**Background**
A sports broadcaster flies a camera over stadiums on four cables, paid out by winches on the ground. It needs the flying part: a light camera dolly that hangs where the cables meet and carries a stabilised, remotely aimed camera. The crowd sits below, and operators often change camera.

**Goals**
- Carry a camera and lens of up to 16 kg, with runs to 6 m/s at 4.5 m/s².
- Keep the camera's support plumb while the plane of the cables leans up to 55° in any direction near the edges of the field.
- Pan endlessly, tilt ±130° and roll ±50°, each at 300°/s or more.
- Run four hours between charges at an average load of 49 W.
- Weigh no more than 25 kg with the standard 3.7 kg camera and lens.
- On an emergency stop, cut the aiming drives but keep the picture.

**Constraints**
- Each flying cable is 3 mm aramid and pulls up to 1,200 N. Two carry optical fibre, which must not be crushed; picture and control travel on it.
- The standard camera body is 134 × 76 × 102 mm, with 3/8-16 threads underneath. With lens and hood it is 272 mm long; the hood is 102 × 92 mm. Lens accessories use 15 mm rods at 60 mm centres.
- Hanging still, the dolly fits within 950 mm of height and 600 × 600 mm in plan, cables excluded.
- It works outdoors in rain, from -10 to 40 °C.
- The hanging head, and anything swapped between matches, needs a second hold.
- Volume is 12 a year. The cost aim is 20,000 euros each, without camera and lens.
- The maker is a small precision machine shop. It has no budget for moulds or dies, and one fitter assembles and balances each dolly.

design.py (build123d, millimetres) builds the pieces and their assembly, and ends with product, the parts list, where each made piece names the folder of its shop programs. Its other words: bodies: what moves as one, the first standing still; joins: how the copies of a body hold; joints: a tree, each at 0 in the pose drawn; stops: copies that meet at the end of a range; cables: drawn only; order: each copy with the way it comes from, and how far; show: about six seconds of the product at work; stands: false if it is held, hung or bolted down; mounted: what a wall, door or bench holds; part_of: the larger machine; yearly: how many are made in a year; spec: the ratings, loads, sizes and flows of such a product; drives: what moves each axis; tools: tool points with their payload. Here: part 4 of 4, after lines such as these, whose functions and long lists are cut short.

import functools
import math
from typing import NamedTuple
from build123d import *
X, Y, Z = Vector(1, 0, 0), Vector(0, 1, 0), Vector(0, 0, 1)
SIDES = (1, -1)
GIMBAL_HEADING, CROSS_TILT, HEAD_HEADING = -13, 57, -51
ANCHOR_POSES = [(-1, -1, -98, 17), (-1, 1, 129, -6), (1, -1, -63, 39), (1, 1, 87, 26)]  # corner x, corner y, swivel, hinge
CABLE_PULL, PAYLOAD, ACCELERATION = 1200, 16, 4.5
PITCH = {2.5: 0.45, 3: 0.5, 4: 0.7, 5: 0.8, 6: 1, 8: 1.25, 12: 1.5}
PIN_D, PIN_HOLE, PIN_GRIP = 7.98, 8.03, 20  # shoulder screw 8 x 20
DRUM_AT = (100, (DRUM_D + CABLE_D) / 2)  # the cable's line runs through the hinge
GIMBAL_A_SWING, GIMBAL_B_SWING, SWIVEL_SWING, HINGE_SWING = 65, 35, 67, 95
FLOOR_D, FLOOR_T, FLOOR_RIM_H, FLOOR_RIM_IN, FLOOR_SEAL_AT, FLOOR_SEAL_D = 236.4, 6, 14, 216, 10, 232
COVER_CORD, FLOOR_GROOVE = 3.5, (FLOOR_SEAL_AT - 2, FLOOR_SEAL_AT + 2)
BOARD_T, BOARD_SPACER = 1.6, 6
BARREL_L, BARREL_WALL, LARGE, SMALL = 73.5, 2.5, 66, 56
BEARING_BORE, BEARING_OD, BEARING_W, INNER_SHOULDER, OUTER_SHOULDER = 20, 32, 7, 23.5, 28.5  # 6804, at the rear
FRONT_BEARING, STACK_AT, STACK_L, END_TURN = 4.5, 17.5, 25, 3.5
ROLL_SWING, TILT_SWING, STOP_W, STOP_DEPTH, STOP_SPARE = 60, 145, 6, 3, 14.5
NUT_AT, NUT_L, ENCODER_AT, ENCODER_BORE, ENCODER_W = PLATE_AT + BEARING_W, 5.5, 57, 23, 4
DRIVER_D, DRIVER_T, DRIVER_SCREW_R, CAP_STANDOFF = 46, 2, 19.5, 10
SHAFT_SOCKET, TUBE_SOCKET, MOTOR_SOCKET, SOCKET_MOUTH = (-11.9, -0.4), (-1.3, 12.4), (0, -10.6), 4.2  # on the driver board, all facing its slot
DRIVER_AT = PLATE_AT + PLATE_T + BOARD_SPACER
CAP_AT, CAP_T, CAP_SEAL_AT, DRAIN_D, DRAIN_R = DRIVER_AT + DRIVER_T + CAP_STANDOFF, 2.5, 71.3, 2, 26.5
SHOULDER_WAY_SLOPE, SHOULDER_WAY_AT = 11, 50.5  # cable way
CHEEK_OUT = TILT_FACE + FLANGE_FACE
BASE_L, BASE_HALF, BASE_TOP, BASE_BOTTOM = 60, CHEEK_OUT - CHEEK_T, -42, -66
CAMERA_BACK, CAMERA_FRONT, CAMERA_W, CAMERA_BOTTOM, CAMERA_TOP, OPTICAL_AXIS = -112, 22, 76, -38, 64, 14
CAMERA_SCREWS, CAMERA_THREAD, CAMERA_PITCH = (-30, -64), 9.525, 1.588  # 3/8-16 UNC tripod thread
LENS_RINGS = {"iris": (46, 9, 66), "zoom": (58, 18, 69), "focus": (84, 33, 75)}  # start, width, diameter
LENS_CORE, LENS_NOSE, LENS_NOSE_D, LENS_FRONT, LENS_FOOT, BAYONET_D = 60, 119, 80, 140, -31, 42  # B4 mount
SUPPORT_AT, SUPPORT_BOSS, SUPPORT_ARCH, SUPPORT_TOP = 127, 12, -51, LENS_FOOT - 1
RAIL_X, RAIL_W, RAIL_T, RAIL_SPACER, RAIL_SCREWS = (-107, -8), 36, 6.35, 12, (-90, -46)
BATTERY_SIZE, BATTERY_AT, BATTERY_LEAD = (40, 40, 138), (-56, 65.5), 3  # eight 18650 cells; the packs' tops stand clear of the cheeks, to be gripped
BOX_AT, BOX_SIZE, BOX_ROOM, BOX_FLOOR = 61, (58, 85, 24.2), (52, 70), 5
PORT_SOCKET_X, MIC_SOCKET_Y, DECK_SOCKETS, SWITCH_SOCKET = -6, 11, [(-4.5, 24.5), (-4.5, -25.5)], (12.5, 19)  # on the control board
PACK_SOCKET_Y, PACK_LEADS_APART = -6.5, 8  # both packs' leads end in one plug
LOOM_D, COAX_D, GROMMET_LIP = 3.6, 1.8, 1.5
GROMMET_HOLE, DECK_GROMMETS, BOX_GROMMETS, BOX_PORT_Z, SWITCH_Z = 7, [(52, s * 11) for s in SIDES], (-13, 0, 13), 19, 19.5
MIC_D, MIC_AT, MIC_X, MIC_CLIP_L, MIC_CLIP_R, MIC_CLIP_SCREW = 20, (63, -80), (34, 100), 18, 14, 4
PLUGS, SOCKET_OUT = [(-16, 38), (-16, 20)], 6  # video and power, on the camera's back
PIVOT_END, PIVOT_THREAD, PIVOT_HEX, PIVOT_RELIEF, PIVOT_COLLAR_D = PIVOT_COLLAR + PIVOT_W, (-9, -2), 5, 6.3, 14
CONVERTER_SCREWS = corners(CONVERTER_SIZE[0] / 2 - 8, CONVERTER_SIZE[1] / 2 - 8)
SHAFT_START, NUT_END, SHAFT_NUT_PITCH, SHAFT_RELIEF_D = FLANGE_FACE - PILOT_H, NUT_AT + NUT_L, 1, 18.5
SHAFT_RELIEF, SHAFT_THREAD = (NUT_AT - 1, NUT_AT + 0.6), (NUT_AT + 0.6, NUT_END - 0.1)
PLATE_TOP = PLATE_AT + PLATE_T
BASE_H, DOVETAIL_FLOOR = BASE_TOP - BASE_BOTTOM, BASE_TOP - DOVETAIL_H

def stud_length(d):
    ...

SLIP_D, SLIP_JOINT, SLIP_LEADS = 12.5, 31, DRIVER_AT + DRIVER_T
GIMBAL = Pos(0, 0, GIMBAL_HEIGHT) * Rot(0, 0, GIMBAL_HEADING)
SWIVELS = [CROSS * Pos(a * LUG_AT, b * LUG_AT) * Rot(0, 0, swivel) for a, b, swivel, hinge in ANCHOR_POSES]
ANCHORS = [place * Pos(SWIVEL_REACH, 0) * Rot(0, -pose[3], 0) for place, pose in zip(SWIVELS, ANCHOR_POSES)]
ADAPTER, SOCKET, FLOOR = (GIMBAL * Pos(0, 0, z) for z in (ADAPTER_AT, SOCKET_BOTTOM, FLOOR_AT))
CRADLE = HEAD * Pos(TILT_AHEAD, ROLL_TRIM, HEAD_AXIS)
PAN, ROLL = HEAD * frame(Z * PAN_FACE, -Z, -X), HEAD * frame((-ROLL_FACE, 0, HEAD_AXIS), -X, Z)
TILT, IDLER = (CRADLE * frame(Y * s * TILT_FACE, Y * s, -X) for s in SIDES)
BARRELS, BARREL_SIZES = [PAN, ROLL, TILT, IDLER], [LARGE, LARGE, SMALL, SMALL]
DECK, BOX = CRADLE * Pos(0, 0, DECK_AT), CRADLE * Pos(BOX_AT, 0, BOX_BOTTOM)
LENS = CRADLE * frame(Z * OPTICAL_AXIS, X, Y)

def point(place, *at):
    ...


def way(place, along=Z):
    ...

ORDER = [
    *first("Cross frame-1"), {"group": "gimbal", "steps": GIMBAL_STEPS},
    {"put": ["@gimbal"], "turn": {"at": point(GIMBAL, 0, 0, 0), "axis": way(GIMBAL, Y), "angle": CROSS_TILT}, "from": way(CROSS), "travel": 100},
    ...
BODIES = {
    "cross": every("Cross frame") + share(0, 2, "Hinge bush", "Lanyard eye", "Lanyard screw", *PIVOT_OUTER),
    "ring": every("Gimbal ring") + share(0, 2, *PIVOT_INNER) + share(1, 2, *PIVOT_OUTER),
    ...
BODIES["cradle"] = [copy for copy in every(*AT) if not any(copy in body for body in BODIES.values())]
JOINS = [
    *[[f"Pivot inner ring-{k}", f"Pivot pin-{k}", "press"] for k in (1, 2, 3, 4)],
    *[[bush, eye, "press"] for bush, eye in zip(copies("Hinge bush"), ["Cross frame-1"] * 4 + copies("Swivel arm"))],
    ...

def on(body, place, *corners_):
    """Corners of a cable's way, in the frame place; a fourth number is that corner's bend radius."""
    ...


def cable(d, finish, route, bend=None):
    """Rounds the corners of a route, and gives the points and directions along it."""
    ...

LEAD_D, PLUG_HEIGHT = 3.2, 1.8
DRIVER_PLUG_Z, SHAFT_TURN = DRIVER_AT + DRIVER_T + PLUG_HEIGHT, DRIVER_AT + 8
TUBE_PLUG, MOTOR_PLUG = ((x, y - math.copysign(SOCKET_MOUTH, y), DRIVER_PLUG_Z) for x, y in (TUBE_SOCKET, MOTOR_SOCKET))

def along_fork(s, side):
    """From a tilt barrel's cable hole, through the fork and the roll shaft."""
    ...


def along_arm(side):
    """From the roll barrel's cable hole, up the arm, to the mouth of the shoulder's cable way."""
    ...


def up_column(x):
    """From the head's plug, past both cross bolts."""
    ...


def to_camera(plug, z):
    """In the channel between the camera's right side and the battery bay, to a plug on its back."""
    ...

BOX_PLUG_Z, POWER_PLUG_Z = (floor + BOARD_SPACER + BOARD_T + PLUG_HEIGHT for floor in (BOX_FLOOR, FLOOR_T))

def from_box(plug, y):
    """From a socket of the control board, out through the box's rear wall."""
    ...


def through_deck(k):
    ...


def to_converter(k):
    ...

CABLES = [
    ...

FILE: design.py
    cable(COAX_D, "blue rubber", [
        *to_camera(PLUGS[0], 12)[::-1], *on("cradle", CRADLE, (0, -44, 0)), *on("cradle", IDLER, (0, 0, 10)),
        *on("fork", IDLER, (0, 0, DRIVER_AT + 4), (16, 0, DRIVER_AT + 4), (23, 0, 55)), *along_fork(-1, -2),
        *on("arm", ROLL, (-1, 0, SHAFT_TURN), (15, -1, SHAFT_TURN), (23, -1, 54)), *along_arm(-2),
        *on("arm", PAN, (23, -1, SHOULDER_WAY_AT + 2), (17, -1, SHAFT_TURN), (6, 0, SHAFT_TURN), (4, 0, SLIP_LEADS)),
    ]),
    cable(COAX_D, "blue rubber", [*up_column(-5.5), *on("column", FLOOR, (-5.5, 0, 14), (2, *to_converter(3)[1:]), to_converter(3))]),
    *[
        cable(LEAD_D, "red rubber", on(body, place, (21.5, -3, STACK_AT + STACK_L + END_TURN), (21, -3, DRIVER_PLUG_Z + 1, 6), (0, -2.5, DRIVER_PLUG_Z, 3.6), MOTOR_PLUG))
        for body, place in zip(("arm", "arm", "fork"), BARRELS)
    ],
    cable(LOOM_D, "black rubber", [*through_deck(1), *on("cradle", CRADLE, (*DECK_GROMMETS[1], -38), (32, -46, -33), (-4, -44, -16)), *to_camera(PLUGS[1], -8)]),
    *[
        cable(LOOM_D, "black rubber", [
            *from_box(PACK_SOCKET_Y + s * PACK_LEADS_APART / 2, y), *on("cradle", CRADLE, (-20, 3 * y, -88), *[(BATTERY_AT[0], s * BATTERY_AT[1], z) for z in (-86, BASE_BOTTOM + GROMMET_LIP)]),
        ])
        for s, y in ((1, BOX_GROMMETS[1]), (-1, BOX_GROMMETS[0]))
    ],
    cable(LOOM_D, "black rubber", [*from_box(MIC_SOCKET_Y, BOX_GROMMETS[2]), *on("cradle", CRADLE, (16, *MIC_AT), (MIC_X[0], *MIC_AT))]),
    cable(LEAD_D, "red rubber", on("cradle", BOX, (BOX_SIZE[0] / 2 - 18, 0, SWITCH_Z), (SWITCH_SOCKET[0], 7, BOX_PLUG_Z + 1), (SWITCH_SOCKET[0], SWITCH_SOCKET[1] - SOCKET_MOUTH, BOX_PLUG_Z))),
    cable(3.5, "black rubber", on("cradle", CRADLE, (CAMERA_FRONT, -24, CAMERA_BOTTOM + 11), (38, -24, CAMERA_BOTTOM + 9), (60, -50, -44), (76, -56, -24))),
]


def made(material, finish, *names):
    return {name: {"folder": name.lower().replace(" ", "_"), "material": material, "finish": finish} for name in names}


def unit(name, material, finish, grams, *threads):
    return {"bought": name, "material": material, "finish": finish, "grams": grams, **({"threads": list(threads)} if threads else {})}


def thread(male, d, start, end, pitch=None):
    return {"male": male, "d": d, "pitch": pitch or PITCH[d], "from": list(start), "to": list(end)}


def standoff(d, length, grams):
    stud = stud_length(d)
    threads = thread(True, d, (0, 0, 0), (0, 0, -stud)), thread(False, d, (0, 0, length), (0, 0, length - stud + 0.5))
    return unit(f"hexagon standoff M{d} x {length:g}, male-female", "stainless steel 303", STEEL, grams, *threads)


def hinge(name, on_, moves, place, along=Z, **more):
    return {"name": name, "type": "hinge", "on": on_, "moves": moves, "at": point(place, 0, 0, 0), "axis": way(place, along), **more}


DARK, GREY, BRIGHT, STEEL, RUBBER = "#25292a anodised", "#474d4e anodised", "aluminium", "stainless steel", "black rubber"
STANDARD = {
    "Clamp screw": "ISO4762 M3x12", "Anchor screw": "ISO7380 M3x8", "Hub screw": "ISO4762 M4x20", "Retainer screw": "ISO7380 M3x8",
    "Adapter screw": "ISO4762 M4x8", "Adapter bolt": "ISO4762 M5x40", "Pinch screw": "ISO4762 M4x20", "Socket bolt": "ISO4762 M5x65",
    "Floor screw": "ISO4762 M4x14", "Brace screw": "ISO10642 M4x12", "Weight stud": "ISO10642 M6x50", "Converter screw": "ISO10642 M3x10",
    "Rim screw": "ISO7380 M3x6", "Board screw": "ISO4762 M2.5x5", "Tube screw": "ISO10642 M3x6", "Shoulder screw": "ISO10642 M3x8", "Plate screw": "ISO10642 M2.5x8",
    "Cap screw": "ISO10642 M2.5x6", "Fork screw": "ISO4762 M4x35", "Cheek screw": "ISO4762 M4x10", "Base screw": "ISO4762 M5x20",
    "Rod screw": "ISO4026 M5x6", "Post screw": "ISO4762 M5x25", "Deck screw": "ISO7380 M4x10", "Box screw": "ISO10642 M3x8",
    "Clip screw": "ISO4762 M3x12", "Microphone screw": "ISO4026 M3x4", "Stay screw": "ISO7380 M4x8", "Bay screw": "ISO7380 M3x6",
    "Lock screw": "ISO4762 M5x20", "Lens screw": "ISO4762 M5x25", "Set screw": "ISO4026 M4x5", "Rail screw": "ISO10642 M5x25",
    "Hinge nut": "ISO7040 M6", "Base washer": "ISO7089 M5", "Bolt nut": "ISO7040 M5",
    "Head inner ring": "BEARING 6804", "Head outer ring": "BEARING 6804", "Flange dowel": "ISO2338 5x10",
    "Fork dowel": "ISO2338 5x10", "Guide dowel": "ISO2338 5x10", "Latch screw": "TAPPING 2.9x6.5",
    "Damper plate screw": "ISO10642 M3x8", "Damper screw": "ISO7380 M4x6", "Lanyard screw": "ISO4762 M4x10",
}
LARGE_MOTOR = "frameless torque motor 60 x 25, 28.8 V, 0.54 N m/A, 1.9 A rated, 6 A peak"
SMALL_MOTOR = "frameless torque motor 50 x 25, 28.8 V, 0.37 N m/A, 1.8 A rated, 6 A peak"
SLIP_RING = "capsule slip ring 12.5 mm, 2 x 10 A, 2 signal ways and 75 ohm video, with hybrid socket"
PIVOT_BEARING_NAME = "sealed stainless ball bearing 698-2RS, 8 x 19 x 6"
FRONT_BEARING_NAME = "sealed stainless ball bearing 6904-2RS, 20 x 37 x 9"
DAMPER = "viscous rotary disc damper 47 mm, both ways, 4 N m at 20 rpm, 5 mm hexagon bore"
ZOOM_LENS = "wide broadcast zoom lens, B4 mount, with hood and 12 V zoom, focus and iris servo unit"

product = {
    "name": "Cable camera dolly with stabilised head",
    "yearly": 12,
    "part_of": "four-winch stadium cable camera system",
    "stands": False,
    "mounted": ["Cross frame-1"],  # nothing is bolted: the four flying cables hold the cross by its anchors
    "pieces": {
        **made("aluminium 7075-T6", DARK, "Cross frame", "Swivel arm", "Gimbal ring", "Gimbal hub", "Deck"),
        **made("aluminium 7075-T6", GREY, "Anchor cheek"),
        **made("aluminium 6061-T6", BRIGHT, "Anchor drum", "Column", "Large bearing plate", "Small bearing plate"),
        **made("aluminium 6061-T6", DARK, "Clamp block", "Column socket", "Brace", "Housing floor", "Cradle cheek", "Cradle base"),
        **made("aluminium 6061-T6", DARK, "Camera plate", "Controller box", "Microphone clip", "Top clamp"),
        **made("aluminium 7075-T6", BRIGHT, "Clamp cap", "Stay"),
        **made("stainless steel 303", STEEL, "Pivot pin", "Axis shaft", "Idler shaft", "Rotor hub", "Shaft nut"),
        **made("stainless steel 304", STEEL, "Bearing retainer", "Damper plate"),
        **made("rubber EPDM", RUBBER, "Column buffer", "Cross buffer", "Box gasket"),
        **made("aluminium 6061-T6", GREY, "Head adapter", "Pan housing", "Arm tube", "Roll housing", "Fork tube", "Tilt housing", "Fork saddle", "Fork cap"),
        **made("aluminium 6061-T6", GREY, "Large end cap", "Small end cap", "Post", "Lens support", "Top rail"),
        **made("aluminium 3003-H14", "#aeb5ae paint", "Top cover"),
        **made("mild steel S235", "zinc steel", "Trim weight", "Top weight"),
        **made("FR4", "green plastic", "Power board", "Driver board", "Control board"),
        **made("ASA", "black plastic", "Battery bay"),
        **made("stainless spring steel 301", STEEL, "Battery latch"),
        **{name: {"bought": size, "finish": STEEL} for name, size in STANDARD.items()},
        "Hinge pin": unit("low-head shoulder screw 8 x 20, M6, A4", "stainless steel 316", STEEL, 13, thread(True, 6, (0, 0, -PIN_GRIP), (0, 0, -PIN_GRIP - 11))),
        "Hinge bush": unit("PTFE-lined wrapped bronze bush 8 x 10 x 12", "phosphor bronze", "brass", 3),
        "Camera screw": unit("low-head camera screw 3/8-16 UNC x 15", "stainless steel 304", STEEL, 13, thread(True, CAMERA_THREAD, (0, 0, 0), (0, 0, -15), CAMERA_PITCH)),
        "Thumb screw": unit("DIN 464 knurled thumb screw M5 x 16", "stainless steel 303", STEEL, 16, thread(True, 5, (0, 0, 0), (0, 0, -16))),
        "Board spacer": standoff(2.5, BOARD_SPACER, 0.8), "Cap standoff": standoff(2.5, CAP_STANDOFF, 1.4), "Idler standoff": standoff(2.5, CAP_AT - PLATE_TOP, 2.5),
        "Stay spacer": standoff(4, CHEEK_OUT - BOX_SIZE[1] / 2, 8),
        "Rail spacer": unit("round spacer 5.3 x 12 x 12", "aluminium 6061-T6", DARK, 3),
        "Rod": unit("15 mm camera support rod, 180 long", "aluminium 6061-T6", GREY, 48),
        "Key": unit("DIN 6885 A parallel key 2 x 2 x 12", "stainless steel 316", STEEL, 0.4),
        "Wave washer": unit("wave spring washer for a 32 mm bearing, 2 high free, 1 fitted", "stainless spring steel 301", STEEL, 0.6),
        "Cover seal": unit(f"ring of closed-cell EPDM sponge cord {FLOOR_SEAL_D} x {COVER_CORD}", "foam", RUBBER, 3),
        "Large cap seal": {"bought": f"ORING {LARGE - 7}x1.2"}, "Small cap seal": {"bought": f"ORING {SMALL - 7}x1.2"},
        "Slip ring seal": {"bought": "ORING 20x2"},
        "Fibre socket": unit("sealed bulkhead fibre socket, M12 x 1.5", "brass C360", "chrome", 14, thread(True, 12, (0, 0, 0), (0, 0, -8))),
        "Fibre plug": unit("sealed push-pull fibre plug for a 3 mm cable", "brass C360", "black plastic", 14),
        "Head plug": unit("push-pull hybrid plug, 2 x 10 A, CAN and 75 ohm video", "brass C360", "chrome", 10),
        "Stop sleeve": unit("resin-potted cone stop sleeve 8 x 16 for a 3 mm aramid cable, 12 kN, fibre led through", "stainless steel 316", STEEL, 5),
        "Damper case": unit(DAMPER, "steel DC01", "blackened steel", 50), "Damper rotor": unit(DAMPER, "PA6-GF30", "black plastic", 5),
        "Damper key": unit("hexagon key steel 5 x 18", "stainless steel 316", STEEL, 3),
        "Lanyard eye": unit("swaged eye terminal M4 for a 2 mm wire rope", "stainless steel 316", STEEL, 2),
        "Pivot inner ring": unit(PIVOT_BEARING_NAME, "stainless steel 440C", STEEL, 2.5), "Pivot outer ring": unit(PIVOT_BEARING_NAME, "stainless steel 440C", STEEL, 4.5),
        "Front inner ring": unit(FRONT_BEARING_NAME, "stainless steel 440C", STEEL, 14), "Front outer ring": unit(FRONT_BEARING_NAME, "stainless steel 440C", STEEL, 23),
        "Shaft seal": unit("springless shaft lip seal G 24 x 32 x 4", "rubber NBR", RUBBER, 2),
        "Retaining ring": unit("spiral retaining ring for an 18 mm shaft, groove 17", "stainless spring steel 301", STEEL, 0.7),
        "Loom seal": unit("slit flanged rubber bush for a 13 mm bore and a 3.6 mm cable", "rubber EPDM", RUBBER, 1),
        "Coax seal": unit("slit flanged rubber bush for a 13 mm bore and a 1.8 mm cable", "rubber EPDM", RUBBER, 1),
        "Safety catch": unit("index plunger M6 with a 4 mm pin and a knob", "stainless steel 303", STEEL, 12, thread(True, 6, (0, 0, 0), (0, 0, DOVETAIL_FLOOR - BASE_BOTTOM - 1))),
        "Pack strap": unit("hook-and-loop cinch strap, 12 wide", "fabric", "#1d1f21 plastic", 5),
        "Main switch": unit("sealed toggle switch 48 V DC 10 A, M6 bush", "brass C360", "chrome", 6, thread(True, 6, (0, 0, -3), (0, 0, 5), 0.75)),
        "Switch nut": unit("panel nut M6 x 0.75", "brass C360", "chrome", 0.5, thread(False, 6, (0, 0, 0), (0, 0, 2), 0.75)),
        "Stop dowel": unit("ISO 8734 hardened dowel 5 x 14, C1", "stainless steel 420", STEEL, 2.1),
        "Stop pad": unit("round polyurethane bumper 6 x 3, 75 Shore D", "cast polyurethane", RUBBER, 0.1),
        "Cable liner": unit("slit flanged nylon bush 10 x 13 x 6", "PA6", "white plastic", 0.4),
        "Way bush": unit("nylon bush 10 x 12 x 8", "PA6", "white plastic", 0.3),
        "Thermal pad": unit("soft silicone thermal gap pad 16 x 16 x 7, 3 W/mK", "silicone", "#7f8fa3 plastic", 5),
        "Lens shim": unit("peelable laminated shim 5.3 x 12, peeled to about 1", "stainless steel 304", STEEL, 0.7),
        "Grommet": unit("rubber grommet for a 7 mm hole and a 3.6 mm cable", "rubber EPDM", RUBBER, 0.4),
        "Strap": unit("hook-and-loop cable strap, 16 wide", "fabric", "#2d3330 plastic", 2),
        "Large stator": unit(LARGE_MOTOR, "electrical steel M270-35A", "copper", 290), "Large rotor": unit(LARGE_MOTOR, "steel C45", "blackened steel", 120),
        "Small stator": unit(SMALL_MOTOR, "electrical steel M270-35A", "copper", 195), "Small rotor": unit(SMALL_MOTOR, "steel C45", "blackened steel", 60),
        "Encoder ring": unit("sintered NdFeB encoder ring magnet 23 x 32 x 4, magnetised across", "steel C45", "blackened steel", 12),
        "Slip ring body": unit(SLIP_RING, "aluminium 6061-T6", DARK, 16), "Slip ring rotor": unit(SLIP_RING, "acetal (POM)", "black plastic", 4),
        "Fibre converter": unit("SDI, Ethernet and CAN fibre converter, 12 V 8 W", "aluminium 6061-T6", BRIGHT, 210, *[thread(False, 3, (*at, 0), (*at, 6)) for at in CONVERTER_SCREWS]),
        "Battery": unit("lithium-ion battery pack 14.4 V 98 Wh, 10 A, with protection and thermistor", "PC-ABS", "#2b2d30 plastic", 520),
        "Battery contact": unit("five-blade battery connector, 10 A", "PBT-GF30", "black plastic", 4),
        "Microphone": unit("compact effects microphone 20 x 66, 12 V", "aluminium 6061-T6", GREY, 55),
        "Camera plug": unit("push-pull elbow plug", "brass C360", "chrome", 11),
        "Camera": unit(
            "2/3-inch broadcast box camera, B4 mount, 12 V 24 W", "aluminium A380", "#33383a paint", 2000,
            *[thread(False, CAMERA_THREAD, (x, 0, CAMERA_BOTTOM), (x, 0, CAMERA_BOTTOM + 10), CAMERA_PITCH) for x in CAMERA_SCREWS],
            *[thread(False, 5, (x, 0, CAMERA_TOP), (x, 0, CAMERA_TOP - 9)) for x in RAIL_SCREWS],
        ),
        "Lens barrel": unit(ZOOM_LENS, "aluminium 6061-T6", DARK, 1000, thread(False, 5, (0, LENS_FOOT - OPTICAL_AXIS, SUPPORT_AT), (0, LENS_FOOT - OPTICAL_AXIS + 7, SUPPORT_AT))),
        "Front glass": unit(ZOOM_LENS, "glass", "#14120f plastic", 80), "Lens hood": unit(ZOOM_LENS, "PC-ABS", "#3f4446 plastic", 90),
        "Lens servo": unit(ZOOM_LENS, "PC-ABS", "#454c4e plastic", 330), "Iris ring": unit(ZOOM_LENS, "aluminium 6061-T6", DARK, 15),
        "Zoom ring": unit(ZOOM_LENS, "aluminium 6061-T6", DARK, 40), "Focus ring": unit(ZOOM_LENS, "aluminium 6061-T6", DARK, 130),
    },
    "bodies": BODIES,
    "joins": JOINS,
    "joints": [
        hinge("gimbal A", "cross", "ring", GIMBAL, Y, range=[CROSS_TILT - GIMBAL_A_SWING, CROSS_TILT + GIMBAL_A_SWING], holds_by="load"),
        hinge("gimbal B", "ring", "column", GIMBAL, X, range=[-GIMBAL_B_SWING, GIMBAL_B_SWING], holds_by="load"),
        hinge("pan", "column", "arm", PAN, -Z),
        hinge("roll", "arm", "fork", ROLL, -Z, range=[-ROLL_SWING, ROLL_SWING]),
        hinge("tilt", "fork", "cradle", TILT, range=[-TILT_SWING, TILT_SWING]),
        *[hinge(name, "cradle", f"{name} ring", LENS, range=[-45, 45]) for name in LENS_RINGS],
        *[
            hinge(f"anchor swivel {k}", "cross", f"swivel {k}", SWIVELS[k - 1], range=[math.degrees(math.atan2(b, a)) - swivel - s * SWIVEL_SWING for s in SIDES], holds_by="load")
            for k, (a, b, swivel, _) in enumerate(ANCHOR_POSES, 1)
        ],
        *[
            hinge(f"anchor hinge {k}", f"swivel {k}", f"anchor {k}", ANCHORS[k - 1], -Y, range=[-pose[3] - s * HINGE_SWING for s in SIDES], holds_by="load")
            for k, pose in enumerate(ANCHOR_POSES, 1)
        ],
    ],
    "stops": [
        *[{"joint": "gimbal A", "at": CROSS_TILT + s * GIMBAL_A_SWING, "between": ["Cross buffer-1", "Cross frame-1"]} for s in SIDES],
        *[{"joint": "gimbal B", "at": s * GIMBAL_B_SWING, "between": ["Column buffer-1", "Gimbal ring-1"]} for s in SIDES],
    ],
    "drives": [
        {"joint": "pan", "by": ["Large stator-1", "Large rotor-1"], "rated": 1.0, "peak": 3.2, "speed": 360, "brake": False},
        {"joint": "roll", "by": ["Large stator-2", "Large rotor-2"], "rated": 1.0, "peak": 3.2, "speed": 360, "brake": False},
        {"joint": "tilt", "by": ["Small stator-1", "Small rotor-1"], "rated": 0.65, "peak": 2.2, "speed": 360, "brake": False},
        *[{"joint": name, "by": ["Lens servo-1", f"{name.capitalize()} ring-1"], "rated": 0.3, "peak": 0.5, "speed": 90, "brake": False} for name in LENS_RINGS],
    ],
    "tools": [{"on": "Camera plate-1", "at": point(CRADLE, 0, 0, 0), "payload_kg": PAYLOAD}],  # a payload is balanced on the three slides before it flies
    "cables": CABLES,
    "order": ORDER,
    "show": [
        {"move": {"pan": -75, "tilt": 25, "zoom": 40, "focus": -30}, "seconds": 1.3},
        {"move": {"gimbal A": 14, "gimbal B": 12, "roll": 14, "pan": 20, "tilt": 85, "zoom": -40, "iris": 30}, "seconds": 1.5},
        {"move": {"gimbal A": -4, "gimbal B": -8, "roll": -35, "pan": 190, "tilt": -15, "focus": 30}, "seconds": 1.7},
        {"move": {"gimbal A": 0, "gimbal B": 0, "roll": 0, "pan": 360, "tilt": 0, "zoom": 0, "focus": 0, "iris": 0}, "seconds": 1.5},
    ],
    "spec": {
        "grams": 21500, "volts": 28.8, "watts": 49, "run_hours": 4,
        "loads": [
            *[{"on": f"Anchor drum-{k}", "newtons": CABLE_PULL, "way": way(place, X), "at": point(place, DRUM_AT[0], 0, 0)} for k, place in enumerate(ANCHORS, 1)],
            {"on": "Camera plate-1", "newtons": round(PAYLOAD * (9.81 + ACCELERATION)), "way": [0, 0, -1], "at": point(CRADLE, 0, 0, CAMERA_BOTTOM)},
        ],
    },
}
for name, male, length in (("Axis shaft", True, SHAFT_THREAD), ("Shaft nut", False, (NUT_AT, NUT_END))):
    product["pieces"][name]["threads"] = [thread(male, BEARING_BORE, Z * length[0], Z * length[1], SHAFT_NUT_PITCH)]
product["pieces"]["Pivot pin"]["threads"] = [thread(True, 8, Z * PIVOT_THREAD[0], Z * PIVOT_THREAD[1])]
product["pieces"]["Battery latch"]["flexible"] = True
